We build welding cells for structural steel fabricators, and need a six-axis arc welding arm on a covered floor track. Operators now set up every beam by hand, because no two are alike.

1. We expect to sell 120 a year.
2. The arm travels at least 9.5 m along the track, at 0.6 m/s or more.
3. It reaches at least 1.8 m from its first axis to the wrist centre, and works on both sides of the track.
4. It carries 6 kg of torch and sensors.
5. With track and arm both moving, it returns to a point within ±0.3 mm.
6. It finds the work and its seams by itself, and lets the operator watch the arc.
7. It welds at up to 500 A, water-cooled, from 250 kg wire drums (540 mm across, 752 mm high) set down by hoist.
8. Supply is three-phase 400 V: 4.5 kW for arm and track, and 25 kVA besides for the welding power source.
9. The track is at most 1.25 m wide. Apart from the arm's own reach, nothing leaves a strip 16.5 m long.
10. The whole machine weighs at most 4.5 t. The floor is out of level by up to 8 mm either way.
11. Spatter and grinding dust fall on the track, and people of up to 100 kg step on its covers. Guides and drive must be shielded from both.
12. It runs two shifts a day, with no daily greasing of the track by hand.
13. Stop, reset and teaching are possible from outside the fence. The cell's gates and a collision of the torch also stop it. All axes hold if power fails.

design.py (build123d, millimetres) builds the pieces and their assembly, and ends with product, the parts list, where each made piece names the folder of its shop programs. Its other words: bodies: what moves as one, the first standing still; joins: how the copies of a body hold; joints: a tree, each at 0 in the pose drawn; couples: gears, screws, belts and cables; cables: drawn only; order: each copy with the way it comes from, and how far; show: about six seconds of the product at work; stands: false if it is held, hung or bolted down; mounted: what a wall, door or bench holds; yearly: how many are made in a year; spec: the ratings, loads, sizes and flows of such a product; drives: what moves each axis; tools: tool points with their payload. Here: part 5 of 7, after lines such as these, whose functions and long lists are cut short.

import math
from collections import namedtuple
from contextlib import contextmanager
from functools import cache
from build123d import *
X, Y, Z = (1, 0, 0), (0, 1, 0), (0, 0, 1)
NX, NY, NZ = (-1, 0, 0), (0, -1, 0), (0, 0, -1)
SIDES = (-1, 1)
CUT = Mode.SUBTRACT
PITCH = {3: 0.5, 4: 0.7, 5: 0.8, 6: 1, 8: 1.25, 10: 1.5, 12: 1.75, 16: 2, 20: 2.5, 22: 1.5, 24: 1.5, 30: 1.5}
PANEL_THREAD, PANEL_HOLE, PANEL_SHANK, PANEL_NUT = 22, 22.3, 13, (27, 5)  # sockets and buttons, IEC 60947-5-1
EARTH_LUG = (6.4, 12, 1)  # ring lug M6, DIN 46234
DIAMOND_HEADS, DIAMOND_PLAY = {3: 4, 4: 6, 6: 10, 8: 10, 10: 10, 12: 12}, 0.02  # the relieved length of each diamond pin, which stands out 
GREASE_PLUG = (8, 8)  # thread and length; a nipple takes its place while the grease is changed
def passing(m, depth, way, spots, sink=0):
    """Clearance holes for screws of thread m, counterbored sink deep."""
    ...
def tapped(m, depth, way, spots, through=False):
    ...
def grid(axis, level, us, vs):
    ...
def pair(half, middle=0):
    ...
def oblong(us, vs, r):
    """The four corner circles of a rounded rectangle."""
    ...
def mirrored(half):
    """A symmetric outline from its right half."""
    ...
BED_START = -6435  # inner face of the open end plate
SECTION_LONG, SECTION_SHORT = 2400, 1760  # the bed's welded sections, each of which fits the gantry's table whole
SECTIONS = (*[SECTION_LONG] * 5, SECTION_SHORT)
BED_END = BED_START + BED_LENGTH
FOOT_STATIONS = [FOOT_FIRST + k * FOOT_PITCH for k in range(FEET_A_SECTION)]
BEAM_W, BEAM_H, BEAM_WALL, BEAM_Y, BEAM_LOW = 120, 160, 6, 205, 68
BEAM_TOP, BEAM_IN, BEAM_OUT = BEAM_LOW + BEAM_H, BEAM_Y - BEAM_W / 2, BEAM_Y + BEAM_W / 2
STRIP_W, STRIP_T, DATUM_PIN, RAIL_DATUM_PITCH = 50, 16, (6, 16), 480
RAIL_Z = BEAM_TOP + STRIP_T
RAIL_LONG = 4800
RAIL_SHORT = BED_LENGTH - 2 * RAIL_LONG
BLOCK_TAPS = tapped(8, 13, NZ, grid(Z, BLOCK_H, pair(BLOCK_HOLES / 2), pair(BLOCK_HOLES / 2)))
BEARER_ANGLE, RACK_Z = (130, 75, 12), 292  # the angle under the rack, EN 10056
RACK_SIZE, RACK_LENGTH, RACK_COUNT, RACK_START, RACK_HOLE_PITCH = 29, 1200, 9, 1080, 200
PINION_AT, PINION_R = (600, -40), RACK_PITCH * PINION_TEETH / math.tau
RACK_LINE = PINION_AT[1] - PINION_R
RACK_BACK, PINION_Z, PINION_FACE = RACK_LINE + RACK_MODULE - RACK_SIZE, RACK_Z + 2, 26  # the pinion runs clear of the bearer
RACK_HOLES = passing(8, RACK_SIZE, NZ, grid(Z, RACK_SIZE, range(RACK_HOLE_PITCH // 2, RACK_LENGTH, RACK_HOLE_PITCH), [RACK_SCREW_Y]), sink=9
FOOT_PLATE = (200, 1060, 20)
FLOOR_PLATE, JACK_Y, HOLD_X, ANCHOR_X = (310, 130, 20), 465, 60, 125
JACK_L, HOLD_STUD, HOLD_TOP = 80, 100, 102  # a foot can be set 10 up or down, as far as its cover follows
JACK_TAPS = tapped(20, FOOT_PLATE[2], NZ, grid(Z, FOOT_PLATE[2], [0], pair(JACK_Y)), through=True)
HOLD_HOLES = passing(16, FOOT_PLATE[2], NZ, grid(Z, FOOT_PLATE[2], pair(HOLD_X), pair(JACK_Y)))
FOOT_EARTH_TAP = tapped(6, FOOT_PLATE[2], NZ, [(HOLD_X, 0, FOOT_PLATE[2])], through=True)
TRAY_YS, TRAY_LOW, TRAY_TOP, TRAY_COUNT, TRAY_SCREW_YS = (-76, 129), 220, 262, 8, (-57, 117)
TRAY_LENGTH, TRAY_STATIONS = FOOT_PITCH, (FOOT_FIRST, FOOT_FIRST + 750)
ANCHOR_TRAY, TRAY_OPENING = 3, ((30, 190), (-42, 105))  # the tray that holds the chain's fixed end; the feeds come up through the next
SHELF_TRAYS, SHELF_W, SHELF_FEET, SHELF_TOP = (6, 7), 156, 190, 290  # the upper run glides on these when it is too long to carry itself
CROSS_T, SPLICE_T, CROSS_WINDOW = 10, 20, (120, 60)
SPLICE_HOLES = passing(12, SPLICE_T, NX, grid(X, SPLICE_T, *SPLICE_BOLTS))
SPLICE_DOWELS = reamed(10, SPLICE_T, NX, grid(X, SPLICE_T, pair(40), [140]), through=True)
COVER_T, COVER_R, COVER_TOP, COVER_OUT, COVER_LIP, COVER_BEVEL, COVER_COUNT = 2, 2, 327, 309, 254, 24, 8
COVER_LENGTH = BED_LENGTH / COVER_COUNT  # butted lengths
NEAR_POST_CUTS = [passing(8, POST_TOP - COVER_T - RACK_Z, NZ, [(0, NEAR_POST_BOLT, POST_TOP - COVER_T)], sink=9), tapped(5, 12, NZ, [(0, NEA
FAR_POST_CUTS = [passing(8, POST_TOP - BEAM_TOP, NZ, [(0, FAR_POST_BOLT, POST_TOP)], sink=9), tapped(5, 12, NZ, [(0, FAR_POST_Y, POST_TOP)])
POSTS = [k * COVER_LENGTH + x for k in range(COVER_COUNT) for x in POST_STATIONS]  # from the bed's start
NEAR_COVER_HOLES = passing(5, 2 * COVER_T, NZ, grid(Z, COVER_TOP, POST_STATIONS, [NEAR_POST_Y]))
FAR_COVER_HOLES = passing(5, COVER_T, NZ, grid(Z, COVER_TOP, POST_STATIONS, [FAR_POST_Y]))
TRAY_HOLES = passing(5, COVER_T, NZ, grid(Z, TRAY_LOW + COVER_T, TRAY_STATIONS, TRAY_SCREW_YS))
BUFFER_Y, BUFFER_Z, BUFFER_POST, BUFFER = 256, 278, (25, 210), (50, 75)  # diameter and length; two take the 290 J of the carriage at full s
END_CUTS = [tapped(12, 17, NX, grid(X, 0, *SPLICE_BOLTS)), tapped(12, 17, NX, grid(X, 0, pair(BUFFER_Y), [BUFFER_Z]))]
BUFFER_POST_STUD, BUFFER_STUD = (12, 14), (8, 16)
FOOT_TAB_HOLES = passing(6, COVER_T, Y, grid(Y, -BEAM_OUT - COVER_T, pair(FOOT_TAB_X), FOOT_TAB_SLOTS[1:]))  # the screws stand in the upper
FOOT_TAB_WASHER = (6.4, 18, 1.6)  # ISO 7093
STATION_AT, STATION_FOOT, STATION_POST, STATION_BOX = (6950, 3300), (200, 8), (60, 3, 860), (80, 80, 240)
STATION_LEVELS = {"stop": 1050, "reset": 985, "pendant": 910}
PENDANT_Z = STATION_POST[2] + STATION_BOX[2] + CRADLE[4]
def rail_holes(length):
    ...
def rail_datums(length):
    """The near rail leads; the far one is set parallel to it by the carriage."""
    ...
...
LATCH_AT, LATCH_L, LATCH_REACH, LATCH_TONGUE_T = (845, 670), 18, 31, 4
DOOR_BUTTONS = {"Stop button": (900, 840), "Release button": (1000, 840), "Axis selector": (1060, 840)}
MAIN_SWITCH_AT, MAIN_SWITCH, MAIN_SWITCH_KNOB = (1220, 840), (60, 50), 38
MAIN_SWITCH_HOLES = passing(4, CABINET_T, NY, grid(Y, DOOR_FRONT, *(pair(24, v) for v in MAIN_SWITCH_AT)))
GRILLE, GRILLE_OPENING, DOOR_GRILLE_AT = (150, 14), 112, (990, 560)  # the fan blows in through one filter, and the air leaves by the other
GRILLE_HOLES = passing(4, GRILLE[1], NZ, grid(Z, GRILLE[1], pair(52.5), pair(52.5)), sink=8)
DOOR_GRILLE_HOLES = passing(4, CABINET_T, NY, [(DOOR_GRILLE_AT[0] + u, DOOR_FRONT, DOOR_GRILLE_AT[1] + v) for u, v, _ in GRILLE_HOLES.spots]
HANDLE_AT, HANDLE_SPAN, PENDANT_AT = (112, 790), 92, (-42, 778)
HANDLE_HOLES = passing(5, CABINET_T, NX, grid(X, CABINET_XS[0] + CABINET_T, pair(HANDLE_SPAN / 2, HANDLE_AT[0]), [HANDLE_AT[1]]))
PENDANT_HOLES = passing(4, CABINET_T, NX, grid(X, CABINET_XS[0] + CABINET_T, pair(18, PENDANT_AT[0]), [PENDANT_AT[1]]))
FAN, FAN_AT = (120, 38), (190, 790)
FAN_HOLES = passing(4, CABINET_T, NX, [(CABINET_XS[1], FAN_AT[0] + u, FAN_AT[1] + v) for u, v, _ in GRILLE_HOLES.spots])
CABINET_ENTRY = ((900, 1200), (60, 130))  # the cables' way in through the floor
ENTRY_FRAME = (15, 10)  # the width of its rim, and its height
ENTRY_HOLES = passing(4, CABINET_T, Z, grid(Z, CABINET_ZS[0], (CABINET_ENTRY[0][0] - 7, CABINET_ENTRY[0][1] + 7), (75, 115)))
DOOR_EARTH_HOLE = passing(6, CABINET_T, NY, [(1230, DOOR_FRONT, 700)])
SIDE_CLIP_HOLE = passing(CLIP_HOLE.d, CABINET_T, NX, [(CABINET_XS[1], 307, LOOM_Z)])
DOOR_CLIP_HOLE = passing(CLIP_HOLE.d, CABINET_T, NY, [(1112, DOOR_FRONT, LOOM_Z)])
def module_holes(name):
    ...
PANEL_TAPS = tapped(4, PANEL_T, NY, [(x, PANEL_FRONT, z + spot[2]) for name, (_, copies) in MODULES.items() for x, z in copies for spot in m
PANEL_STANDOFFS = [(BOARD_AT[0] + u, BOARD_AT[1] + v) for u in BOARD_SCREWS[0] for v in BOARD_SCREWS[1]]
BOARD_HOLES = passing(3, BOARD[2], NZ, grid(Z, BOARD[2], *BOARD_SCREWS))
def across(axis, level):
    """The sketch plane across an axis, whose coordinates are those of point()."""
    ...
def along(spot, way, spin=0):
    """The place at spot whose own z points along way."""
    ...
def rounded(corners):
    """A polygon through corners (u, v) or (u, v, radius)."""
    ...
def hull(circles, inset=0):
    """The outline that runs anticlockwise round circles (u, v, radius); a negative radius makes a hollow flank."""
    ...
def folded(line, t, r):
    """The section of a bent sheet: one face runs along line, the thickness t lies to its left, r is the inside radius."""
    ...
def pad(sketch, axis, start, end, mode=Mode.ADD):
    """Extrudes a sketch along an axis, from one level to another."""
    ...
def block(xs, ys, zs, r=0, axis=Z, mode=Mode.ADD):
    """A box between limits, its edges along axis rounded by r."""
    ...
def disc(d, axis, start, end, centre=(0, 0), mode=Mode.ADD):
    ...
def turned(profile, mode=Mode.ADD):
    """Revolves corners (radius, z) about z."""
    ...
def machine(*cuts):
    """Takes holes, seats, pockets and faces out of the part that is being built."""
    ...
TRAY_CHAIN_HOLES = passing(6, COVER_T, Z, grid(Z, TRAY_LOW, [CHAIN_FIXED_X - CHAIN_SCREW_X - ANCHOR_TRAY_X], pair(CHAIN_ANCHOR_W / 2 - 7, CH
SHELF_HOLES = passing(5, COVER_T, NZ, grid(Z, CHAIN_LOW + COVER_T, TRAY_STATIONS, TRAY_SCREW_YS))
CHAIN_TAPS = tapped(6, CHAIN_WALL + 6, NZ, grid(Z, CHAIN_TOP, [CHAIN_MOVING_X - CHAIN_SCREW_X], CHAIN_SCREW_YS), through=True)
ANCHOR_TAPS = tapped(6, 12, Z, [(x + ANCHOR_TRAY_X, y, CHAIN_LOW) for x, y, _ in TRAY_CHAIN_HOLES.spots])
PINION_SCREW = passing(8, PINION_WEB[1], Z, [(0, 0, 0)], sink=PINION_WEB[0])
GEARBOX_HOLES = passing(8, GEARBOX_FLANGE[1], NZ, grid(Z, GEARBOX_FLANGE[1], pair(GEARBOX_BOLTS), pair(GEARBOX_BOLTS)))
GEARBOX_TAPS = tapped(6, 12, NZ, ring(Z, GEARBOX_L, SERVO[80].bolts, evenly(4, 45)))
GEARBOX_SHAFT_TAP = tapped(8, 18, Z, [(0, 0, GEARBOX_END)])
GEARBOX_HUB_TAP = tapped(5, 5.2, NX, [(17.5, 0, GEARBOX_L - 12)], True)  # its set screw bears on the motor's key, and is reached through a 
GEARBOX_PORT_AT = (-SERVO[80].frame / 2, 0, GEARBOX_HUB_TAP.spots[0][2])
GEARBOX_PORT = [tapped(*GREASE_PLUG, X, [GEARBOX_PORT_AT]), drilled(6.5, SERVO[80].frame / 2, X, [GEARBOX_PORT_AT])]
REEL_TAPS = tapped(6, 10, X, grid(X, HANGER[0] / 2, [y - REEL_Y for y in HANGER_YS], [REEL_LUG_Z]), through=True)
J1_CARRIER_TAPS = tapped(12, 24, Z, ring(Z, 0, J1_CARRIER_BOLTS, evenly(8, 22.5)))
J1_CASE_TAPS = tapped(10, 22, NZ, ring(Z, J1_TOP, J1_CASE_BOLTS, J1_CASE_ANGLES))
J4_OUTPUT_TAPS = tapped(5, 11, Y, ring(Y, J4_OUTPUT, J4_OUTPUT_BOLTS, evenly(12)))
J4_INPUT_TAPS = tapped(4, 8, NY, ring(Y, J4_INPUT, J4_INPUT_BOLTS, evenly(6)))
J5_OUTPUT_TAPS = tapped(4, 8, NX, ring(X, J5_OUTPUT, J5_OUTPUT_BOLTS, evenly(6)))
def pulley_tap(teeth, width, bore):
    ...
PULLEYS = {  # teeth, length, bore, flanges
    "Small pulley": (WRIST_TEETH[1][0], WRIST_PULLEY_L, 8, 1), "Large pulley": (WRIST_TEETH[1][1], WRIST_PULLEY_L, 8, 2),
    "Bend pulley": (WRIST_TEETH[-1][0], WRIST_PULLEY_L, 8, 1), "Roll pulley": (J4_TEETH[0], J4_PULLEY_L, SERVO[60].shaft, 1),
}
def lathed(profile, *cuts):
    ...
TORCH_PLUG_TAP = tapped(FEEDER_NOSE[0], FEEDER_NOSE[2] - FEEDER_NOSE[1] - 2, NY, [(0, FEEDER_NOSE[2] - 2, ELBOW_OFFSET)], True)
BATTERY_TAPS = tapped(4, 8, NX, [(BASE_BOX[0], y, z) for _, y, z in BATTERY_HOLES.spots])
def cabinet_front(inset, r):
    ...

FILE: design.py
def make_cabinet_hood():
    (left, right), (back, front), (low, top), t = CABINET_XS, CABINET_YS, CABINET_ZS, CABINET_T
    with BuildPart() as hood:
        pad(folded([(right, top), (left, top), (left, low)], t, t), Y, back, front)
        disc(20, X, left, left + t, PENDANT_AT, CUT)
        machine(HANDLE_HOLES, PENDANT_HOLES)
    return hood.part


def make_cabinet_side():
    right, (back, front), (low, top), t = CABINET_XS[1], CABINET_YS, CABINET_ZS, CABINET_T
    with BuildPart() as side:
        block((right - t, right), (back, front), (low, top - t))
        disc(GRILLE_OPENING, X, right - t, right, FAN_AT, CUT)
        machine(FAN_HOLES, CLINCH_HOLES, SIDE_CLIP_HOLE)
    return side.part


CABINET_FOOT_HOLES = passing(8, CABINET_T, NZ, grid(Z, CABINET_ZS[0] + CABINET_T, *CABINET_FEET))


def make_cabinet_pan():
    (left, right), (back, front), (low, top), t = CABINET_XS, CABINET_YS, CABINET_ZS, CABINET_T
    with BuildPart() as pan:
        pad(folded([(back, top - 2 * t), (back, low), (front, low)], t, t), X, left + t, right - t)
        block(*CABINET_ENTRY, (low, low + t), 20, mode=CUT)
        machine(CABINET_FOOT_HOLES, ENTRY_HOLES)
    return pan.part


def make_mounting_plate():
    with BuildPart() as plate:
        with BuildSketch(across(Y, PANEL_Y)):
            add(hull(oblong((CABINET_XS[0] + CABINET_T, CABINET_XS[1] - CABINET_T), (CABINET_ZS[0] + 18, CABINET_ZS[1] - 10), 3)))
            with Locations(*PANEL_STANDOFFS):
                Circle(STANDOFF[0] / 2, mode=CUT)
        extrude(amount=PANEL_T, dir=Y)
        machine(PANEL_TAPS)
    return plate.part


def make_door_frame():
    with BuildPart() as frame:
        pad(cabinet_front(0, 4), Y, CABINET_YS[1], FRAME_FRONT)
        pad(cabinet_front(DOOR_RIM, 4), Y, CABINET_YS[1], FRAME_FRONT, CUT)
    return frame.part


def make_door_gasket():
    with BuildPart() as gasket:
        pad(cabinet_front(GASKET[0], 18), Y, FRAME_FRONT - GASKET_NIP, DOOR_BACK)
        pad(cabinet_front(GASKET[1], 6), Y, FRAME_FRONT - GASKET_NIP, DOOR_BACK, CUT)
    return gasket.part


def make_cabinet_door():
    with BuildPart() as door:
        with BuildSketch(across(Y, DOOR_BACK)):
            add(cabinet_front(1, 4))
            with Locations(LATCH_AT, *DOOR_BUTTONS.values()):
                Circle(PANEL_HOLE / 2, mode=CUT)
            with Locations(MAIN_SWITCH_AT):
                Circle(MAIN_SWITCH_KNOB / 2 + 1, mode=CUT)
            with Locations(DOOR_GRILLE_AT):
                Circle(GRILLE_OPENING / 2, mode=CUT)
        extrude(amount=CABINET_T, dir=Y)
        machine(DOOR_HOLES, DOOR_GRILLE_HOLES, MAIN_SWITCH_HOLES, DOOR_EARTH_HOLE, DOOR_CLIP_HOLE)
    return door.part


def make_filter_grille():  # its mat is drawn as the floor behind the louvres
    size, t = GRILLE
    with BuildPart() as grille:
        block(pair(size / 2), pair(size / 2), (0, t), 6)
        chamfer(grille.edges().group_by(Axis.Z)[-1], 3)
        with Locations((0, 0, t)):
            with GridLocations(1, 12, 1, 8):
                Box(GRILLE_OPENING + 10, 8, 16, mode=CUT)
        machine(GRILLE_HOLES)
    return grille.part


def make_hinge_body():
    """The half on the cabinet, about the hinge's axis. The bridge between its knuckles stops the door."""
    side, front = HINGE_OFFSET
    opened = [tuple(Vector(x, HINGE_LEAF - front).rotate(Axis.Z, -DOOR_SWING))[:2] for x in (-20, 0)]
    with BuildPart() as body:
        block((-side, 4 - side), (-55, 0), pair(HINGE_H / 2))
        disc(16, Z, *pair(HINGE_H / 2))
        pad(rounded([(1, -front - 0.5), (-20, -front - 0.5), (-20, 20), *opened, (1, 0)]), Z, *pair(HINGE_H / 4), CUT)
        disc(9.4, Z, *pair(HINGE_H / 4), mode=CUT)
        disc(5, Z, *pair(HINGE_H / 4))  # pin
        machine(HINGE_HOLES)
    return body.part


def make_hinge_leaf():
    front, knuckle = HINGE_OFFSET[1], pair(HINGE_H / 4 - 0.05)
    with BuildPart() as leaf:
        block((-47, -12), (-front, HINGE_LEAF - front), pair(HINGE_H / 2), 4, Y)
        block((-14, -2), (-front, HINGE_LEAF - front), knuckle)
        disc(9, Z, *knuckle)
        disc(5.05, Z, *knuckle, mode=CUT)
        machine(HINGE_TAPS)
    return leaf.part


LATCH_TAP = tapped(5, 10, Z, [(0, 0, -LATCH_L - LATCH_TONGUE_T + 0.05)])
LATCH_SCREW = passing(5, LATCH_TONGUE_T, Z, [(0, 0, -LATCH_L - LATCH_TONGUE_T - 0.05)])


def make_latch_housing():
    r = PANEL_THREAD / 2
    with BuildPart() as housing:
        turned([(6.03, -LATCH_L), (r, -LATCH_L), (r, 0), (15, 0), (14, 5), (8.5, 5), (8.5, 0), (6.03, 0)])
        block((-1, 7.6), (-1, 7.6), (-3, 0), mode=CUT)  # the quarter turn that the insert's lug has
    return housing.part


def make_latch_insert():
    with BuildPart() as insert:
        turned([(0, -LATCH_L - 0.05), (6, -LATCH_L - 0.05), (6, 0.05), (8, 0.05), (8, 2), (0, 2)])
        block((0, 7.4), pair(1), (-2.9, 0.05))
        block(pair(4), pair(4), (2, 7))  # takes the cabinet key
        block(pair(4), pair(4), (LATCH_TAP.spots[0][2], -LATCH_L))
        machine(LATCH_TAP)
    return insert.part


def make_latch_tongue():
    """Its toe is ramped, and draws the door onto the gasket."""
    top, toe = -LATCH_L - 0.05, CABINET_YS[1] - DOOR_FRONT
    with BuildPart() as tongue:
        block((-10, LATCH_REACH), pair(9), (top - LATCH_TONGUE_T, top), 2)
        pad(rounded(mirrored([(8, top), (8, toe - 2), (2, toe)])), X, LATCH_REACH - 10, LATCH_REACH - 1)
        block(pair(4.02), pair(4.02), (top - LATCH_TONGUE_T, top), mode=CUT)
    return tongue.part


def make_release_button():
    r = PANEL_THREAD / 2
    return lathed([(0, -42), (r - 1, -42), (r - 1, -PANEL_SHANK), (r, -PANEL_SHANK), (r, 0), (15, 0), (15, 14), (12, 14), (12, 9), (0, 9)])


def make_axis_selector():
    with BuildPart() as selector:
        add(make_release_button())
        block(pair(3), pair(11), (9, 26), 2)
    return selector.part


def make_brake_board():
    with BuildPart() as board:
        with BuildSketch():
            RectangleRounded(*BOARD[:2], 2)
        extrude(amount=BOARD[2])
        machine(BOARD_HOLES)
    return board.part


@cache
def make_module(name):
    """A bought unit with a tab at each end, whose back lies on y = 0; its plugs are in the recess of its front."""
    wide, high, deep = MODULES[name][0]
    with BuildPart() as module:
        block(pair(wide / 2), (0, deep), pair(high / 2), 2, Y)
        block(pair(min(wide / 2, 15)), (0, 2), pair(high / 2 + MODULE_TAB), 3, Y)
        block(pair(wide / 2 - 4), (deep - 3, deep), pair(high / 2 - 8), 2, Y, CUT)
        machine(module_holes(name))
    return module.part


def make_cabinet_mount():
    d, high = CABINET_MOUNT
    return lathed([(0, -18), (4, -18), (4, 0), (d / 2, 0), (d / 2, high), (4, high), (4, high + 14), (0, high + 14)])


HANDLE_TAPS = tapped(5, 10, NX, [(CABINET_XS[0], y, z) for _, y, z in HANDLE_HOLES.spots])
PENDANT_TAPS = tapped(4, 8, NX, [(CABINET_XS[0], y, z) for _, y, z in PENDANT_HOLES.spots])
FAN_TAPS = tapped(4, 10, NX, [(x - CABINET_T, y, z) for x, y, z in FAN_HOLES.spots])


def make_handle():
    x = CABINET_XS[0]
    with BuildPart() as handle:
        block((x - 14, x), pair(HANDLE_SPAN / 2 + 10, HANDLE_AT[0]), pair(22, HANDLE_AT[1]), 8, X)
        block((x - 14, x - 3), pair(HANDLE_SPAN / 2 - 8, HANDLE_AT[0]), (HANDLE_AT[1] - 22, HANDLE_AT[1] + 10), mode=CUT)
        block((x - 24, x - 14), pair(HANDLE_SPAN / 2 + 4, HANDLE_AT[0]), (HANDLE_AT[1] - 20, HANDLE_AT[1] - 6), 4, Y)
        machine(HANDLE_TAPS)
    return handle.part


def make_pendant_socket():
    x = CABINET_XS[0]
    with BuildPart() as socket:
        block((x - 24, x), pair(25, PENDANT_AT[0]), pair(21, PENDANT_AT[1]), 5, X)
        chamfer(socket.edges().group_by(Axis.X)[0], 3)
        machine(PENDANT_TAPS)
    return socket.part


def make_fan():
    size, deep = FAN
    x = CABINET_XS[1] - CABINET_T
    with BuildPart() as fan:
        block((x - deep, x), pair(size / 2, FAN_AT[0]), pair(size / 2, FAN_AT[1]), 5, X)
        disc(size - 6, X, x - deep, x, FAN_AT, CUT)
        disc(44, X, x - deep + 2, x, FAN_AT)
        with Locations(Plane.YZ.offset(x - 2) * Pos(*FAN_AT)):
            Box(size - 2, 6, 4)
            Box(6, size - 2, 4)
        machine(FAN_TAPS)
    return fan.part


def make_stop_button():
    r = PANEL_THREAD / 2
    return lathed([(0, -42), (r - 1, -42), (r - 1, -PANEL_SHANK), (r, -PANEL_SHANK), (r, 0), (15, 0), (15, 11), (10, 11), (10, 20), (20, 20), (20, 39, 10), (0, 39)])


MAIN_SWITCH_TAPS = tapped(4, 12, NY, [(x, DOOR_BACK, z) for x, _, z in MAIN_SWITCH_HOLES.spots])


def make_main_switch():
    (x, z), y = MAIN_SWITCH_AT, DOOR_BACK
    with BuildPart() as switch:
        block(pair(MAIN_SWITCH[0] / 2, x), (y - MAIN_SWITCH[1], y), pair(MAIN_SWITCH[0] / 2, z), 4, Y)
        disc(MAIN_SWITCH_KNOB, Y, y, y + 10, MAIN_SWITCH_AT)
        block(pair(5, x), (y + 10, y + 28), pair(MAIN_SWITCH_KNOB / 2 - 1, z), 3, Y)
        machine(MAIN_SWITCH_TAPS)
    return switch.part


ENTRY_TAPS = tapped(4, ENTRY_FRAME[1], Z, [(x, y, z + CABINET_T) for x, y, z in ENTRY_HOLES.spots], through=True)


def make_entry_frame():  # the rubber inserts that close it, and grip each cable, are left out
    (rim, high), low = ENTRY_FRAME, CABINET_ZS[0] + CABINET_T
    with BuildPart() as frame:
        block(*((start - rim, end + rim) for start, end in CABINET_ENTRY), (low, low + high), 6)
        block(*((start + 2, end - 2) for start, end in CABINET_ENTRY), (low, low + high), 18, mode=CUT)
        machine(ENTRY_TAPS)
    return frame.part


def make_clinch_nut():
    return lathed([(2.5, -0.9), (CLINCH_HOLE / 2, -0.9), (CLINCH_HOLE / 2, 0), (4.35, 0), (4.35, 2), (2.5, 2)])


# ---------------------------------------------------------------- places, joins and order of assembly

PIECES, PLACES, BODIES, JOINS, STEPS = {}, {}, {"bed": []}, [], [[]]
HERE = Location()


def made(material, finish, *names, **words):
    for name in names:
        PIECES[name] = {"folder": name.lower().replace(" ", "_"), "material": material, "finish": finish, **words}

def bought(name, sold_as, material, finish, grams, cuts=(), studs=(), **words):
    """A bought part, with the tapped holes among its cuts, and its studs (thread, from, to)."""
    threads = [{"male": False, "d": c.d, "pitch": PITCH[c.d], "from": list(p), "to": list(Vector(p) + Vector(c.way) * c.depth)} for c in cuts if c.kind == "tap" for p in c.spots]
    threads += [{"male": True, "d": m, "pitch": PITCH[m], "from": list(a), "to": list(b)} for m, a, b in studs]
    PIECES[name] = {"bought": sold_as, "material": material, "finish": finish, "grams": grams, **({"threads": threads} if threads else {}), **words}


def place(name, body, *places):
    """Adds copies of a piece to a body, and gives their names."""
    first = len(PLACES.setdefault(name, []))
    PLACES[name] += places
    copies = [f"{name}-{first + k + 1}" for k in range(len(places))]
    BODIES.setdefault(body, []).extend(copies)
    return copies


def fit(copies, way=Z, travel=300, **words):
    """The next step of assembly: the copies come in from way."""
    STEPS[-1].append({"put": list(copies), **(words or {"from": list(way), "travel": travel})})
    return copies


def put(name, body, *places, way=Z, travel=300, **words):
    return fit(place(name, body, *places), way, travel, **words)


def join(how, firsts, seconds):
    JOINS.extend([a, b, how] for a in firsts for b in seconds)


@contextmanager
def bench(name, way=Z, travel=400, **words):
    """What is built aside first, and then comes in as one."""
    STEPS.append([])
    yield
    steps = STEPS.pop()
    STEPS[-1].append({"group": name, "steps": steps})
    fit(["@" + name], way, travel, **words)


def fasten(length, holes, body, *places, head="Screw", lift=0, **words):
    """A screw in each of these clearance holes, on each placed copy of the piece that has them."""
    name = f"{head} M{holes.d}x{length}"
    PIECES[name] = {"bought": f"{dict(Screw='ISO4762', Button='ISO7380', Bolt='ISO4017', Countersunk='ISO10642')[head]} M{holes.d}x{length}"}
    steps, out = {}, tuple(-v for v in holes.way)
    for at in places:
        for spot in holes.spots:
            screw = at * along(Vector(spot) + Vector(holes.way) * (holes.sink - lift), out)
            steps.setdefault(tuple(round(v, 4) + 0.0 for v in screw.z_axis.direction), []).extend(place(name, body, screw))
    return [copy for way, copies in steps.items() for copy in fit(copies, way, length + holes.sink + 2, **words)]


def set_screw(m, length, body, tip):
    """A set screw whose tip lies at this place, and which stands out along its x."""
    PIECES[f"Set screw M{m}x{length}"] = {"bought": f"ISO4026 M{m}x{length}"}
    put(f"Set screw M{m}x{length}", body, tip * along((length, 0, 0), X), way=tuple(tip.x_axis.direction), travel=2 * length)


def earth_point(tap, body, at=HERE):
    """A ring lug under a screw of its own, on bare metal."""
    put("Earth lug", body, at * Pos(tap.spots[0]), travel=20)
    fasten(10, passing(tap.d, 0, NZ, tap.spots), body, at, head="Button", lift=EARTH_LUG[2])


def dowels(d, length, body, spots, way, at=HERE):
    """Dowels that start at the spots and reach along way."""
    PIECES[f"Dowel {d}x{length}"] = {"bought": f"ISO2338 {d}x{length}"}
    return put(f"Dowel {d}x{length}", body, *(at * along(p, way) for p in spots), way=way, travel=length + 2)


def diamond_pin(d, length, body, host, spot, way, mate, at=HERE):
    """Its head stands out of the host's face along way. The lands lie across the line to its mate, a pilot or a dowel, so that their distance is free."""
    name, face = f"Diamond pin {d}x{length}", Plane(spot, x_dir=Vector(way).cross(Vector(spot) - Vector(mate)), z_dir=way)
    bought(name, f"diamond dowel pin {d} m6 x {length}, hardened and ground", "bearing steel", "ground steel", round(0.0053 * d**2 * length, 1))
    pin = put(name, body, at * Location(face) * Pos(0, 0, DIAMOND_HEADS[d] - length), way=way, travel=length + 2)
    join("press", pin, host)
    join("glue", pin, host)  # retaining compound keeps it from turning or creeping in its seat


def locating_pins(d, length, body, host, spots, way, at=HERE):
    """A dowel and a diamond pin that stand out of the host's face by the same length."""
    join("press", dowels(d, length, body, [Vector(spots[0]) + Vector(way) * (DIAMOND_HEADS[d] - length)], way, at), host)
    diamond_pin(d, length, body, host, spots[1], way, spots[0], at)


STEEL, SHEET, ALLOY, BAR, IRON = "mild steel S235", "steel DC01", "aluminium A356", "aluminium 6061-T6", "ductile iron"
GREY, ORANGE, BLACK, WHITE, PALE = "#3b3c3e paint", "#f08214 paint", "#120c0d paint", "#f2f1ef paint", "#d4d5d6 paint"


def servo(frame, at, body, rotor, gear=None, screw=None):
    """A motor with its screws. A gear that ends up out of reach is fixed to its shaft first, on the bench."""
    s = SERVO[frame]
    parts = {"stator": (0.6, "#232425 paint"), "rotor": (0.2, "bright steel"), "brake": (0.15, "#232425 paint"), "encoder": (0.05, "black plastic")}
    for part, (share, finish) in parts.items():
        taps = [shaft_tap(frame)] if part == "rotor" and frame > FLYING else []
        bought(f"Servo {frame} {part}", f"AC servo motor {s.rating}, with 24 V spring brake and 23-bit absolute encoder", "alloy steel", finish, round(share * s.grams), taps)
    copies = [c for part in parts for c in place(f"Servo {frame} {part}", rotor if part == "rotor" else body, at)]
    way_in = tuple(-at.z_axis.direction), s.shaft_l + 150
    if gear:
        with bench(f"{rotor} with its gear", *way_in):
            fit(copies, *way_in)
            gear()
    else:
        fit(copies, *way_in)
    fasten(screw or {130: 25, 80: 16}[frame], servo_holes(frame), body, at)
    MOTORS[rotor] = (frame, at, *copies[:2])


def bearing(number, at, outer_body, inner_body, way, travel=30):
    rings = []
    for ring_name, body in (("outer", outer_body), ("inner", inner_body)):
        rings += place(f"Bearing {number} {ring_name}", body, at)
    return fit(rings, way, travel)


def pulley(name, body, at, way, travel=25):
    """A pulley that is driven by the flat in its bore, and kept on by a set screw."""
    _, width, bore, _ = PULLEYS[name]
    put(name, body, at, way=way, travel=travel)
    set_screw(4, 6, body, at * Pos(bore / 2 - SHAFT_FLAT, 0, width / 2))


def panel_mount(name, body, wall, *places):
    """Sockets or buttons that go in from the front of a panel, with their nuts behind it."""
    out = places[0].z_axis.direction
    put(name, body, *places, way=tuple(out), travel=60)
    put("Panel nut", body, *(at * Pos(0, 0, -wall) for at in places), way=tuple(-out), travel=50 if name in DOOR_BUTTONS else 14)


MOTORS = {}


# Track
made(STEEL, GREY, "Long beam", "Short beam", "Long rack bearer", "Short rack bearer", "Foot plate", "Floor plate", "Cross plate", "Splice plate", "Open end plate")
made("structural steel S355", GREY, "Near post", "Far post")
made(STEEL, ORANGE, "Long rail strip", "Short rail strip", "Closed end plate")
made(SHEET, ORANGE, "Near cover", "Far cover", "Rack guard")
made(SHEET, GREY, "Foot cover", "Chain tray")
made("stainless steel 304", "stainless steel", "Glide shelf")
made("steel C45", "zinc steel", "Buffer post", threads=[{"male": True, "d": 12, "pitch": PITCH[12], "from": [0, 0, -BUFFER_POST_STUD[1]], "to": [0, 0, -3]}])
GUIDE, RACK_SET = "profile rail and carriage 30, standard, butt-jointed set, with lubricating caps, 38.7 kN", "helical rack and pinion set, module 3, hardened and ground"
bought("Long rail", GUIDE, "bearing steel", "ground steel", 21450)
bought("Short rail", GUIDE, "bearing steel", "ground steel", 18600)
bought("Runner block", GUIDE, "bearing steel", "ground steel", 880, [BLOCK_TAPS])
bought("Rack", RACK_SET, "steel C45", "blackened steel", 6900)
bought("Buffer", "cellular polyurethane buffer 50 x 75 on a steel plate, stud M8, 160 J", "TPU", "#c9a24a plastic", 130, studs=[(BUFFER_STUD[0], (0, 0, -BUFFER_STUD[1]), (0, 0, 0))])
CARRIER = "closed energy chain 65 x 150, bend radius 135, self-supporting, with shelf, dividers, end brackets and their brass inserts"
bought("Cable chain", CARRIER, "PA6-GF30", "#454648 plastic", 26000, [CHAIN_TAPS])
bought("Chain anchor", CARRIER, "PA6-GF30", "#454648 plastic", 200, [ANCHOR_TAPS])
bought("Earth lug", "tinned ring lug M6", "copper", "nickel", 0.7)
for m in (4, 6, 8, 12, 16, 20):
    PIECES[f"Nut M{m}"] = {"bought": f"ISO4032 M{m}"}
PIECES["Hold-down stud"] = {"bought": f"ROD M{HOLD_HOLES.d}x{HOLD_STUD}"}

STARTS = [BED_START + sum(SECTIONS[:k]) for k in range(len(SECTIONS))]
FEET = [start + x for start in STARTS for x in FOOT_STATIONS]
COVERS = [Pos(BED_START + k * COVER_LENGTH, 0, 0) for k in range(COVER_COUNT)]
FLOOR_PLATES = put("Floor plate", "bed", *(Pos(x, s * JACK_Y, 0) for x in FEET for s in SIDES))
for number, (start, length) in enumerate(zip(STARTS, SECTIONS), 1):
    size = "Long" if length == SECTION_LONG else "Short"
    feet = [Pos(start + x, 0, BEAM_LOW - FOOT_PLATE[2]) for x in FOOT_STATIONS]
    holds, jacks = ([at * Pos(p) for at in feet for p in cut.spots] for cut in (HOLD_HOLES, JACK_TAPS))
    put("Hold-down stud", "bed", *(Pos(0, 0, HOLD_TOP - BEAM_LOW) * at for at in holds), travel=30)
    with bench(f"bed section {number}"):  # MAG welded in a jig
        plates = put("Foot plate", "bed", *feet)
        beams = put(f"{size} beam", "bed", *(Pos(start, s * BEAM_Y, BEAM_LOW + BEAM_H / 2) for s in SIDES))
        under_trays = [x + TRAY_STATIONS[1] for x in range(0, length, TRAY_LENGTH) if start + x < BED_START + TRAY_COUNT * TRAY_LENGTH]
        crosses = put("Cross plate", "bed", *(Pos(start + x, 0, 0) for x in FOOT_STATIONS + under_trays))
        crosses += put("Splice plate", "bed", Pos(start, 0, 0), Pos(start + length - SPLICE_T, 0, 0))
        strips = put(f"{size} rail strip", "bed", *(Pos(start, s * BEAM_Y, BEAM_TOP) for s in SIDES))
        bearer = put(f"{size} rack bearer", "bed", Pos(start, -BEAM_IN, RACK_Z))
        join("weld", plates + crosses, beams)
        join("weld", strips[:1] + bearer, beams[:1])
        join("weld", strips[1:], beams[1:])
        put("Nut M20", "bed", *jacks, travel=30)
        fasten(JACK_L, JACK_TAPS, "bed", *feet, head="Bolt", lift=JACK_L + FLOOR_PLATE[2] - BEAM_LOW)
    put("Nut M16", "bed", *holds, travel=50)
    for cut, y, z, host in ((rail_datums(length), -BEAM_Y, BEAM_TOP, strips[:1]), (rack_datums(length), -BEAM_IN, RACK_Z, bearer)):
        used = [(x, v, w - cut.depth) for x, v, w in cut.spots if host is not bearer or 0 < start + x - BED_START - RACK_START < RACK_COUNT * RACK_LENGTH]
        join("press", dowels(*DATUM_PIN, "bed", used, Z, Pos(start, y, z)), host)
    if number > 1:
        join("press", dowels(10, 40, "bed", [(-SPLICE_T, y, z) for _, y, z in SPLICE_DOWELS.spots], X, Pos(start, 0, 0)), crosses[-2:-1])
        fasten(55, SPLICE_HOLES, "bed", Pos(start, 0, 0))
        put("Nut M12", "bed", *(along((start - SPLICE_T, y, z), NX) for _, y, z in SPLICE_HOLES.spots), way=NX, travel=30)

AT_BED_EARTH = Pos(FEET[ANCHOR_TRAY + 1], 0, BEAM_LOW - FOOT_PLATE[2])
earth_point(FOOT_EARTH_TAP, "bed", AT_BED_EARTH)

rails = [(Pos(x, s * BEAM_Y, RAIL_Z), length) for s in SIDES for x, length in ((BED_START, RAIL_SHORT), (BED_START + RAIL_SHORT, RAIL_LONG), (BED_END - RAIL_LONG, RAIL_LONG))]  # their butts stay clear of the splices
for at, length in rails:
    runners = [Pos(x, at.position.Y, RAIL_Z) for x in CONNECTOR_XS if 0 < x - at.position.X < length]
    fit(place("Long rail" if length == RAIL_LONG else "Short rail", "bed", at) + place("Runner block", "carriage", *runners))
    fasten(25, rail_holes(length), "bed", at)
racks = [Pos(BED_START + RACK_START + k * RACK_LENGTH, RACK_LINE, RACK_Z) for k in range(RACK_COUNT)]
for at in racks:
    put("Rack", "bed", at)
fasten(30, RACK_HOLES, "bed", *racks)

for name, at, out in (("Open end plate", Pos(BED_START, 0, 0), NX), ("Closed end plate", Pos(BED_END, 0, 0) * Rot(0, 0, 180), X)):
    with bench(name.lower(), out, 500):
        put(name, "bed", at)
        inward = tuple(-v for v in out)
        put("Buffer post", "bed", *(at * along(p, X) for p in END_CUTS[1].spots), way=inward, travel=40)
        put("Buffer", "bed", *(at * along(p, X) * Pos(0, 0, BUFFER_POST[1]) for p in END_CUTS[1].spots), way=inward, travel=40)
    fasten(35, SPLICE_HOLES, "bed", at)

trays = [Pos(BED_START + k * TRAY_LENGTH, 0, 0) for k in range(TRAY_COUNT)]
for at in trays:
    put("Chain tray", "bed", at, path=[[0, 0, 5], [0, 8, 0], [0, 0, 300]])
shelves = [trays[k] for k in SHELF_TRAYS]
for at in shelves:
    put("Glide shelf", "bed", at, path=[[0, 0, 45], [0, 2, 0], [0, 0, 300]])
fasten(10, TRAY_HOLES, "bed", *(at for k, at in enumerate(trays) if k not in SHELF_TRAYS), head="Button")
fasten(12, SHELF_HOLES, "bed", *shelves, head="Button")
bought("Tab washer", "large washer 6.4 x 18 x 1.6, ISO 7093", "mild steel S235", "zinc steel", 2.8)
for turn, way in ((0, NY), (180, Y)):
    covers = [Pos(x, 0, 0) * Rot(0, 0, turn) for x in FEET]
    put("Foot cover", "bed", *covers, way=way, travel=350)
    put("Tab washer", "bed", *(at * along(p, NY) for at in covers for p in FOOT_TAB_HOLES.spots), way=way, travel=20)
    fasten(10, FOOT_TAB_HOLES, "bed", *covers, head="Button", lift=FOOT_TAB_WASHER[2])

STATION = "emergency stop station on a floor stand, 2 NC, 24 V 3 A, with reset button, teach pendant socket and cradle, IP65"
bought("Stop station", STATION, "steel DC01", "yellow paint", 9000)
bought("Station button", STATION, "PA6", "red plastic", 40)
bought("Teach pendant", "teach pendant 24 V 15 W, with 10 inch screen, stop button, enabling switch and 10 m cable", "PC-ABS V0", "black plastic", 1400)
fit(place("Stop station", "bed", Pos(*STATION_AT)) + place("Station button", "bed", Pos(*STATION_AT) * along((0, STATION_BOX[1] / 2, STATION_LEVELS["stop"]), Y)))
join("rests", put("Teach pendant", "bed", Pos(*STATION_AT, PENDANT_Z)), ["Stop station-1"])


# Carriage
made(STEEL, BLACK, "Deck", "Drive plate", "Riser foot", "Riser gusset", "Riser top", "Tow pad", "Tow tube", "Tow plate", "Tow hood", "Cleaner post", "Cleaner plate", "Pump bracket")
made(STEEL, BLACK, "Mast foot", "Mast", "Mast flange", "Mast head", "Mast cap", "Jib", "Hanger", "Drum stop", "Front skirt", "Rear skirt", "Narrow skirt", "Wide skirt", "Step skirt")
made(STEEL, PALE, "Riser column")
made("structural steel S355", "blackened steel", "Connector", "Striker")
made(SHEET, BLACK, "Drive cover")
made(SHEET, PALE, "Drive cover end")
GEARBOX, PUMP = "planetary gearbox 90, 25 to 1, 160 N m, low backlash", "central lubrication pump 24 V 20 W, 3 litres"
WELDER, CLEANING = "MIG/MAG power source 500 A, 400 V 25 kVA, with 42 V feeder outlet and safety stop input, on its water cooler", "torch cleaning station with reamer, spray and cutter, 24 V, 600 kPa"
DRUM_PACK = "pay-off drum with hood, 250 kg of ER70S-6, 1.2 mm"
bought("Gearbox case", GEARBOX, "alloy steel", "#8b8d8f paint", 2600, [GEARBOX_TAPS, *GEARBOX_PORT])
bought("Gearbox output", GEARBOX, "alloy steel", "bright steel", 1200, [GEARBOX_SHAFT_TAP])
bought("Gearbox input", GEARBOX, "alloy steel", "bright steel", 200, [GEARBOX_HUB_TAP])
bought("Pinion", RACK_SET, "case-hardening steel 16MnCr5", "ground steel", 700)
bought("Overtravel switch", "inductive safety switch 30 x 30 with side head, flush, 24 V, 8 mm range", "PBT-GF30", "yellow plastic", 90, [SWITCH_TAPS])
bought("Pump tank", PUMP, "PC", "#8e8f90 plastic", 3000)
bought("Pump head", PUMP, "aluminium A380", "#77797a paint", 2500, [PUMP_TAPS])
bought("Grease distributor", "progressive grease distributor, 11 outlets for 4 mm tube", "alloy steel", "zinc steel", 420, [DISTRIBUTOR_TAPS])
BRUSH = "lubricating brush for gears, felt pad in a holder, for 4 mm tube"
bought("Brush holder", BRUSH, "aluminium 6061-T6", "aluminium", 150, [SWITCH_TAPS])
bought("Brush felt", BRUSH, "felt", "#d9d2bd plastic", 5)
bought("Cleaner body", CLEANING, "aluminium 6061-T6", "#8c8d8e paint", 6000, [CLEANER_TAPS])
bought("Cleaner motor", CLEANING, "aluminium 6061-T6", "#b9b5ae paint", 1500)
bought("Cleaner clamp", CLEANING, "aluminium 6061-T6", "#3e3f40 paint", 5000)
bought("Cleaner tray", CLEANING, "steel DC01", "#333435 paint", 700)
bought("Cooler case", WELDER, "steel DC01", BLACK, 23000)
bought("Cooler front", WELDER, "ABS V0", "#9d9e9f plastic", 1000)
bought("Source case", WELDER, "steel DC01", BLACK, 52000)
bought("Source front", WELDER, "ABS V0", "#dc2a1c plastic", 3000)
bought("Source grille", WELDER, "ABS V0", "#6f7172 plastic", 300)
bought("Source panel", WELDER, "ABS V0", "#3a3b3c plastic", 700)
bought("Wire drum", DRUM_PACK, "mild steel S235", "#b78f5c paint", 258000)
bought("Drum hood", DRUM_PACK, "PP", "#cf9f68 plastic", 1500)
bought("Balancer", "spring balancer 3 to 5 kg, with cord and snap hook", "aluminium A380", "#8f9091 paint", 900, [REEL_TAPS])
bought("Thick washer", "thick washer 10.5 x 25 x 4, DIN 7349", "mild steel S235", "zinc steel", 13)
bought("Large washer", "large washer 13 x 50 x 4", "mild steel S235", "zinc steel", 57)

connectors = [Pos(x, 0, 0) * Rot(0, 0, turn) for turn in (0, 180) for x in CONNECTOR_XS]
for k, at in enumerate(connectors):
    end = {0: -1, len(CONNECTOR_XS) - 1: 1}.get(k % len(CONNECTOR_XS), 0) * (1 if k < len(CONNECTOR_XS) else -1)  # the face that looks at a buffer
    if not end:
        put("Connector", "carriage", at)
        continue
    with bench(f"end connector {k + 1}"):
        striker = at * Pos(end * (CONNECTOR_L + STRIKER_T) / 2, 0, 0)
        put("Connector", "carriage", at)
        put("Striker", "carriage", striker, way=tuple(end * at.x_axis.direction), travel=30)
        fasten(20, STRIKER_HOLES[end > 0], "carriage", striker, head="Button")
fasten(22, CONNECTOR_HOLES, "carriage", *connectors)
posts = [Pos(BED_START + x, 0, 0) for x in POSTS]
for name, length, cuts in (("Near post", 35, NEAR_POST_CUTS), ("Far post", 100, FAR_POST_CUTS)):
    put(name, "bed", *posts)
    fasten(length, cuts[0], "bed", *posts)
for at in COVERS:
    for name in ("Rack guard", "Near cover", "Far cover"):
        put(name, "bed", at)
fasten(14, NEAR_COVER_HOLES, "bed", *COVERS, head="Button")
fasten(12, FAR_COVER_HOLES, "bed", *COVERS, head="Button")

with bench("deck", path=[[0, SWITCH_HEAD[0] - 1, 0], [0, 0, 400]]):
    put("Deck", "carriage", HERE)
    locating_pins(*RISER_DOWEL, "carriage", ["Deck-1"], [(*at, DECK_TOP) for at in RISER_PINS], Z)
    put("Overtravel switch", "carriage", *(Pos(*at, DECK_LOW) for at in SWITCH_AT), way=NZ)
    put("Grease distributor", "carriage", Pos(*GREASE_AT, DECK_LOW), way=NZ)
    holder, felt = fit(place("Brush holder", "carriage", AT_BRUSH) + place("Brush felt", "carriage", AT_BRUSH), NZ)
    join("glue", [felt], [holder])
    fasten(30, DECK_SWITCH_HOLES, "carriage", HERE)
fasten(40, DECK_HOLES, "carriage", HERE, head="Countersunk")
put("Step skirt", "carriage", HERE, Pos(2 * DECK_STEP - SKIRT_T, 0, 0) * Rot(0, 0, 180), way=NX)
for name, y in (("Narrow skirt", DECK_NARROW), ("Wide skirt", DECK_WIDE)):
    put(name, "carriage", HERE, way=Y)
    put(name, "carriage", Pos(0, -2 * y - SKIRT_T, 0), way=NY)
put("Front skirt", "carriage", HERE, way=NX)
put("Rear skirt", "carriage", HERE, way=X)
for holes in SKIRT_HOLES.values():
    fasten(12, holes, "carriage", HERE, head="Button")
put("Large washer", "carriage", *(Pos(p) for p in LIFTING_PLUGS.spots))
fasten(20, LIFTING_PLUGS, "carriage", HERE, lift=4)
earth_point(DECK_EARTH_TAP, "carriage")

gearbox = Pos(*PINION_AT, DRIVE_TOP)
with bench("track drive", path=[[0, 20, 0], [0, 0, 300]]):
    put("Drive plate", "carriage", Pos(*PINION_AT, DECK_TOP))
    fit(place("Gearbox case", "carriage", gearbox) + place("Gearbox output", "pinion", gearbox) + place("Gearbox input", "track rotor", gearbox * Rot(0, 0, 180)))
    fasten(22, GEARBOX_HOLES, "carriage", gearbox)
    put("Pinion", "pinion", Pos(*PINION_AT, PINION_Z), way=NZ, travel=80)
    fasten(16, PINION_SCREW, "pinion", Pos(*PINION_AT, PINION_Z))
put("Thick washer", "carriage", *(Pos(*PINION_AT, DECK_TOP) * Pos(p) for p in DRIVE_PLATE_HOLES.spots))
fasten(35, DRIVE_PLATE_HOLES, "carriage", Pos(*PINION_AT, DECK_TOP), lift=4)
with bench("drive cover"):
    join("weld", put("Drive cover", "carriage", HERE), put("Drive cover end", "carriage", HERE, way=NY))
fasten(12, DRIVE_COVER_HOLES, "carriage", HERE, head="Button")
TRACK_MOTOR = along((*PINION_AT, DRIVE_TOP + GEARBOX_L), NZ, 180)
servo(80, TRACK_MOTOR, "carriage", "track rotor")
set_screw(5, 5, "track rotor", gearbox * Rot(0, 0, 180) * Pos(SERVO[80].shaft / 2 + KEY_OUT, 0, GEARBOX_PORT_AT[2]))
put("Grease plug", "carriage", gearbox * along(GEARBOX_PORT_AT, NX), way=NX, travel=12)

with bench("riser"):
    foot = put("Riser foot", "carriage", Pos(0, 0, DECK_TOP))
    column = put("Riser column", "carriage", HERE)
    gussets = put("Riser gusset", "carriage", *(Rot(0, 0, turn) * Pos(RISER_TUBE[0] / 2, s * GUSSET_Y, RISER_LOW) for turn in (0, 180) for s in SIDES))
    join("weld", column + gussets, foot + put("Riser top", "carriage", Pos(0, 0, RISER_HIGH)))
    join("weld", gussets, column)
fasten(40, RISER_FOOT_HOLES, "carriage", Pos(0, 0, DECK_TOP))
locating_pins(*RISER_DOWEL, "carriage", ["Riser top-1"], [(*at, BASE_Z) for at in BASE_PINS], Z)

tow_pad, cleaner = Pos(-RISER_TUBE[0] / 2, TOW_Y, TOW_Z), Pos(CLEANER_AT) * Rot(0, -CLEANER_TILT, 0)
cleaner_up = tuple(cleaner.z_axis.direction)
with bench("tow arm", NX):
    tube = put("Tow tube", "carriage", Pos(TOW_END, TOW_Y, TOW_Z))
    plate = put("Tow plate", "carriage", HERE, way=NX)
    post = put("Cleaner post", "carriage", Pos(CLEANER_POST_X, TOW_Y, TOW_Z + TOW_TUBE[0] / 2))
    join("weld", put("Tow pad", "carriage", tow_pad, way=X) + plate + post, tube)
    join("weld", put("Tow hood", "carriage", HERE, way=NX), plate)
    join("weld", put("Cleaner plate", "carriage", cleaner, way=cleaner_up), post)
fasten(20, TOW_PAD_HOLES, "carriage", tow_pad)
fit(place("Cable chain", "carriage", HERE) + place("Chain anchor", "bed", HERE), in_place="threaded")
fasten(12, TRAY_CHAIN_HOLES, "bed", trays[ANCHOR_TRAY], head="Button")
fasten(12, TOW_HOOD_HOLES, "carriage", HERE, head="Button")
fit([c for name in ("body", "motor", "clamp", "tray") for c in place(f"Cleaner {name}", "carriage", cleaner)], cleaner_up)
fasten(20, CLEANER_HOLES, "carriage", cleaner)


# Arm
made(IRON, WHITE, "Base", "Turret")
made(ALLOY, WHITE, "Upper arm", "Elbow", "Forearm", "Near side cover", "Far side cover")
made(ALLOY, "#b4b7cb paint", "Wrist body")
made(STEEL, WHITE, "Connector plate", "Motor guard", "Socket plate", "Boom foot", "Clip bracket")
made(STEEL, "#dcdcdc paint", "Camera boom", "Camera plate")
made(STEEL, "zinc steel", "Roll motor plate", "Wrist motor plate")
made("steel C45", "bright steel", "Cable tube", "Tool flange", "Idler pin")
made("case-hardening steel 16MnCr5", "ground steel", "J1 pinion", "Cross shaft", "Cheek gear", "Cheek idler")
made("alloy steel 42CrMo4", "blackened steel", "Stop pin")
made("steel C45", "yellow zinc steel", "Shoulder washer plate")
made("steel C45", "blackened steel", "Elbow washer plate")
made(BAR, WHITE, "Roll flange")
made(BAR, "#b4b7cb paint", "Cheek cover", "Bearing cap")
made(BAR, "aluminium", "Torch adapter", "Sensor post", "Feeder plate")
made("acetal (POM)", "white plastic", "Cable liner")
made("PA12", "white plastic", "Cable guide", "Wrist guide")
made("PA12", WHITE, "Elbow cover")
made("phenolic laminate", "#b97a45 plastic", "Torch insulator", "Insulating disc", "Sensor plate")
made("phenolic laminate", "#a9aaac plastic", "Camera arm")

J1_UNIT, J4_UNIT, J5_UNIT = "hollow cycloidal reducer, 36.75 to 1, 980 N m", "hollow strain wave reducer, size 32, large bore of 48, ratio 50, 76 N m", "strain wave reducer, shaft unit 17, 100 to 1, 24 N m"
HYPOID, ROLLERS, FEEDER, TORCH = "hypoid reducer gear set, 30 to 1, 20 N m", "thin crossed roller bearing 60 x 90 x 13, 24 kN", "four-roll MIG feeder 42 V 100 W with gas valve", "water-cooled robot torch 500 A with swivel cable connection and collision mount, 2 NC 24 V"
bought("J1 reducer carrier", J1_UNIT, "alloy steel", "grey steel", 13000, [J1_CARRIER_TAPS])
bought("J1 reducer case", J1_UNIT, "alloy steel", "grey steel", 11000, [J1_CASE_TAPS])
bought("J1 centre gear", J1_UNIT, "alloy steel", "ground steel", 2900)
for axis, unit, torque, grams in (("J2", J2, 1000, 13900), ("J3", J3, 412, 6300)):
    sold_as = f"cycloidal reducer, sealed and filled with grease, {unit.ratio} to 1, {torque} N m"
    bought(f"{axis} reducer case", sold_as, "alloy steel", "#505153 paint", round(0.35 * grams))
    bought(f"{axis} reducer output", sold_as, "alloy steel", "grey steel", round(0.6 * grams), output_cuts(unit))
    bought(f"{axis} input gear", sold_as, "alloy steel", "ground steel", round(0.05 * grams))
bought("J4 reducer housing", J4_UNIT, "alloy steel", "grey steel", 3060)
bought("J4 reducer output", J4_UNIT, "bearing steel", "bright steel", 900, [J4_OUTPUT_TAPS])
bought("J4 wave generator", J4_UNIT, "alloy steel", "bright steel", 400, [J4_INPUT_TAPS])
bought("J5 reducer housing", J5_UNIT, "alloy steel", "#9a9db0 paint", 560)
bought("J5 reducer output", J5_UNIT, "bearing steel", "bright steel", 250, [J5_OUTPUT_TAPS])

bought("J5 wave generator", J5_UNIT, "alloy steel", "bright steel", 120)
bought("Hypoid pinion", HYPOID, "alloy steel", "ground steel", 55)
bought("Hypoid wheel", HYPOID, "alloy steel", "ground steel", 225)
bought("Roller bearing outer", ROLLERS, "bearing steel", "ground steel", 173)
bought("Roller bearing inner", ROLLERS, "bearing steel", "ground steel", 127)
for number, rating, masses in (("686", 1.1, (1.8, 0.9)), ("688", 1.3, (2.7, 1.3)), ("6805", 4.3, (14, 8))):
    bore, _, outside, width = BEARINGS[number]
    for ring_name, grams in zip(("outer", "inner"), masses):
        bought(f"Bearing {number} {ring_name}", f"sealed deep groove ball bearing {number}, clearance C3, {bore} x {outside} x {width}, {rating} kN", "bearing steel", "ground steel", grams)
bought("Idler spacer", "spacer ring 6.1 x 8 x 2.5", "steel C45", "bright steel", 0.4)
bought("Keeper washer", "large washer 4.3 x 12 x 1, ISO 7093", "mild steel S235", "zinc steel", 0.8)
bought("Cap shim", "shim ring 80 x 90 x 0.5, chosen in steps of 0.02 to suit the bearing's width", "spring steel", "bright steel", 5)
bought("Tube seal", "shaft seal 50 x 62 x 7", "rubber NBR", "black rubber", 12)
bought("Flange seal", "shaft seal 68 x 78 x 5", "rubber NBR", "black rubber", 10)
bought("Sleeve seal", "shaft seal 43 x 53 x 4", "rubber NBR", "black rubber", 5)
bought("Wheel shim", "shim ring 60 x 72 x 0.5, chosen to suit the mesh", "spring steel", "bright steel", 5)
bought("Pinion shim", "shim ring 17 x 22 x 0.5, chosen to suit the mesh", "spring steel", "bright steel", 0.6)
bought("Pinion key", "parallel key 2 x 2 x 6, DIN 6885", "steel C45", "bright steel", 0.2)
bought("Pinion plug", "bearing adjusting plug M24 x 1.5, with sealing patch", "steel C45", "blackened steel", 34, studs=[(PINION_PLUG[0], (0, 0, -PINION_PLUG[1]), (0, 0, 0))])
for ring_name, grams in (("outer", 9), ("inner", 3)):
    bought(f"Bearing 708 {ring_name}", "sealed angular contact ball bearing 708, 8 x 22 x 7, 3.3 kN", "bearing steel", "ground steel", grams)
for name, d, grams in (("Harness clip", SLEEVE_D, 26), ("Bundle clip", BUNDLE_D, 30)):
    bought(name, f"rubber-lined P-clip {d} x {CLIP_W}, DIN 3016", "mild steel S235", "zinc steel", grams)
for name, long in zip(("Short spacer", "Long spacer"), CLIP_SPACER_LS):
    bought(name, f"spacer sleeve 8.4 x 16 x {long}", "aluminium 6061-T6", "aluminium", round(0.4 * long, 1))
bought("Fork bush", "polyurethane cable bush for a 40 hole, bore 34, rounded lips", "TPU", "black plastic", 7)
bought("Stop pad", "polyurethane sleeve 25 x 36 x 35, 92 Shore A", "TPU", "#c9a24a plastic", 22)
bought("Grease plug", "sealing plug M8 with hexagon socket", "mild steel S235", "zinc steel", 2.5, studs=[(GREASE_PLUG[0], (0, 0, -GREASE_PLUG[1]), (0, 0, 0))])
for name, belt, grams in (("Small pulley", WRIST_BELT_W, 11), ("Bend pulley", WRIST_BELT_W, 18), ("Large pulley", WRIST_BELT_W, 49), ("Roll pulley", J4_BELT_W, 35)):
    bought(name, f"timing pulley T5, {PULLEYS[name][0]} teeth, {belt} mm belt, D bore, tapped", "aluminium 6061", "aluminium", grams, [pulley_tap(*PULLEYS[name][:3])])
bought("Ring pulley", f"timing pulley T5, {J4_TEETH[1]} teeth, {J4_BELT_W} mm belt, bored and drilled", "aluminium 6061", "aluminium", 130)
for name, teeth, belt in (("Roll belt", J4_BELT_TEETH, 10), ("Bend belt", WRIST_BELT_TEETH[-1], 6), ("Twist belt", WRIST_BELT_TEETH[1], 6)):
    bought(name, f"timing belt T5, {belt} wide, endless, {BELT_PITCH * teeth} long, {teeth} teeth", "rubber", "black rubber", round(teeth * belt / 80), flexible=True)
bought("Feeder case", FEEDER, "ABS V0", "#262728 plastic", 5200, [FEEDER_TAPS])
bought("Feeder block", FEEDER, "PA6-GF30 V0", "#1f9a3c plastic", 100)
bought("Feeder socket", FEEDER, "brass C360", "nickel", 400, studs=[(FEEDER_NOSE[0], *((0, y, ELBOW_OFFSET) for y in FEEDER_NOSE[1:]))])
bought("Torch plug", "central connector of a water-cooled torch cable, 500 A, union nut M30 x 1.5, two water nipples", "PA6-GF30 V0", "black plastic", 90, [TORCH_PLUG_TAP])
bought("Collision mount", TORCH, "aluminium 6061-T6", "black paint", 800)
bought("Torch neck", TORCH, "stainless steel 304", "stainless steel", 600)
bought("Nozzle holder", TORCH, "PPS-GF40", "black plastic", 40)
bought("Gas nozzle", TORCH, "copper", "copper", 110)
bought("Seam sensor", "line laser seam sensor 24 V 10 W", "aluminium 6061-T6", "black paint", 750, [SEAM_SENSOR_TAPS])
bought("Arc camera", "arc monitoring camera 24 V 3 W", "aluminium 6061-T6", "black paint", 160, [ARC_CAMERA_TAPS])
bought("Camera tail", "3D survey camera 24 V 25 W", "aluminium 6061-T6", "#c9c9c9 paint", 500, [CAMERA_TAPS])
bought("Survey camera", "3D survey camera 24 V 25 W", "aluminium 6061-T6", "black paint", 1700)
PANEL_STUD = [(PANEL_THREAD, (0, 0, -PANEL_SHANK), (0, 0, 0))]
bought("Harness socket", "circular panel socket M22, keyed, 19 poles, 60 V 8 A", "zinc", "nickel", 70, studs=PANEL_STUD)
bought("User socket", "circular panel socket M22, keyed, 12 poles, 60 V 3 A", "PA6-GF30 V0", "black plastic", 20, studs=PANEL_STUD)
bought("Panel nut", "panel nut M22 x 1.5", "brass C360", "nickel", 10, [tapped(PANEL_THREAD, PANEL_NUT[1], NZ, [(0, 0, 0)], True)])
bought("Power connector", "heavy-duty connector 16B, housing with two levers, hood, 40 contacts and earth, 500 V 16 A", "aluminium A380", "#8f9091 paint", 480)
bought("Encoder connector", "heavy-duty connector 10B, screened housing with two levers, hood, 42 contacts, 250 V", "aluminium A380", "#8f9091 paint", 380)
bought("Breather", "gear case breather M12", "PA6", "black plastic", 25, studs=[(12, (0, 0, -10), (0, 0, 0))])
bought("Junction box", "terminal box for signals, with keyed sockets, 60 V 8 A", "PA6-GF30 V0", "black plastic", 180)
bought("Battery box", "encoder back-up battery 3.6 V in its box", "ABS V0", "black plastic", 70, [BATTERY_TAPS])

AT_BASE, AT_TURRET, AT_J2 = Pos(0, 0, BASE_Z), Pos(0, 0, TURRET_Z), Pos(0, SHOULDER_Y, SHOULDER_Z)
AT_J3 = AT_J2 * Pos(0, 0, UPPER_ARM)
AT_J4 = AT_J3 * Pos(0, 0, ELBOW_OFFSET)
AT_WRIST = AT_J4 * Pos(0, -FOREARM, 0)


def hard_stop(body, casting, at):
    out = tuple(at.z_axis.direction)
    pin = put("Stop pin", body, at, way=out, travel=STOP_SEAT + 5)
    join("press", pin, [casting])
    join("glue", put("Stop pad", body, at, way=out, travel=STOP_PAD[1] + 5), pin)


def grease_plugs(body, at, spots, out):
    put("Grease plug", body, *(at * along(p, out) for p in spots), way=out, travel=12)


def clip(body, at, screw, spacer=None, name="Harness clip"):
    """A clip with its screw, on a spacer if it has one. The harness runs along the y of the place that this gives."""
    out = tuple(at.z_axis.direction)
    if spacer:
        put(f"{spacer} spacer", body, at, way=out, travel=45)
        at = at * Pos(0, 0, CLIP_SPACER_LS[spacer == "Long"])
    put(name, body, at, way=out, travel=60)
    fasten(screw, CLIP_HOLE, body, at)
    return at * Pos(clip_eye(SLEEVE_D if name == "Harness clip" else BUNDLE_D))


with bench("base"):
    at = AT_BASE * Pos(0, 0, BASE_DECK[1])
    join("press", put("Base", "carriage", AT_BASE), put("Cable tube", "carriage", AT_BASE * Pos(0, 0, BASE_DECK[0])))
    fit(place("J1 reducer carrier", "carriage", at) + place("J1 reducer case", "turret", at) + place("J1 centre gear", "J1 input", at))
    fasten(40, CARRIER_HOLES, "carriage", AT_BASE)
    BASE_CLIP = clip("carriage", AT_BASE * along(BASE_CLIP_TAP.spots[0], NZ, 90), 12, name="Bundle clip")
fasten(45, BASE_HOLES, "carriage", AT_BASE)
hard_stop("carriage", "Base-1", AT_BASE * Pos(*J1_STOP, BASE_PADS))
earth_point(BASE_EARTH_TAP, "carriage", AT_BASE)
with bench("connector plate", X, 120):
    put("Connector plate", "carriage", AT_BASE)
    front = BASE_BOX[0] + CONNECTOR_PLATE_T
    panel_mount("Harness socket", "carriage", CONNECTOR_PLATE_T, AT_BASE * along((front, *SIGNAL_SOCKET), X))
    for name, (span, centre) in BASE_CONNECTORS.items():
        at = AT_BASE * along((front, *centre), X)
        put(name, "carriage", at, way=X, travel=30)
        fasten(12, connector_holes(span), "carriage", at, head="Button", path=[[HOOD_L + 15, 0, 0]])
        put("Nut M4", "carriage", *(at * along((u, v, -CONNECTOR_PLATE_T), NZ) for u, v, _ in connector_holes(span).spots), way=NX, travel=20)
    put("Battery box", "carriage", AT_BASE, way=NX, travel=80)
    fasten(8, BATTERY_HOLES, "carriage", AT_BASE, head="Button")
fasten(12, CONNECTOR_PLATE_HOLES, "carriage", AT_BASE)

put("Turret", "turret", AT_TURRET)  # liquid gasket seals the gear chamber at the reducer and at the motor; it is left out
fasten(45, TURRET_HOLES, "turret", AT_TURRET)
join("press", put("Tube seal", "turret", AT_TURRET * Pos(0, 0, TURRET_DECK - J1_SEAL[2]), travel=20), ["Turret-1"])
put("Breather", "turret", AT_TURRET * along(BREATHER_AT, NX), way=NX, travel=20)
grease_plugs("turret", AT_TURRET, [J1_OUTLET], Z)
hard_stop("turret", "Turret-1", AT_TURRET * along((J2_STOP_FACE, *J2_STOP), NX))
J1_AXLE = AT_TURRET * Pos(*J1_MOTOR, TURRET_DECK) * Rot(0, 0, J1_MOTOR_ANGLE + 90)


def j1_pinion():
    at = J1_AXLE * Pos(0, 0, -SERVO[130].shaft_l)
    put("J1 pinion", "J1 rotor", at, way=NZ, travel=70)
    set_screw(6, 6, "J1 rotor", at * Pos(SERVO[130].shaft / 2 + KEY_OUT, 0, J1_PINION_TAP.spots[0][2]))


servo(130, J1_AXLE * Rot(180, 0, 0), "turret", "J1 rotor", j1_pinion)
put("Junction box", "turret", AT_TURRET)
fasten(20, JUNCTION_HOLES, "turret", AT_TURRET)
with bench("motor guard"):
    put("Motor guard", "turret", AT_TURRET)
    put("Socket plate", "turret", AT_TURRET, way=NX)
    fasten(8, SOCKET_PLATE_HOLES, "turret", AT_TURRET, head="Button")
    panel_mount("User socket", "turret", SOCKET_PLATE_T, AT_TURRET * along((GUARD_X - GUARD_T - SOCKET_PLATE_T, *SOCKET_AT), NX))
    TURRET_CLIP = clip("turret", AT_TURRET * along(GUARD_CLIP_HOLE.spots[0], X, 180), 55, "Long")
    put("Nut M8", "turret", AT_TURRET * Pos(-GUARD_T, 0, 0) * along(GUARD_CLIP_HOLE.spots[0], NX), way=NX, travel=20)
fasten(14, GUARD_HOLES, "turret", AT_TURRET)
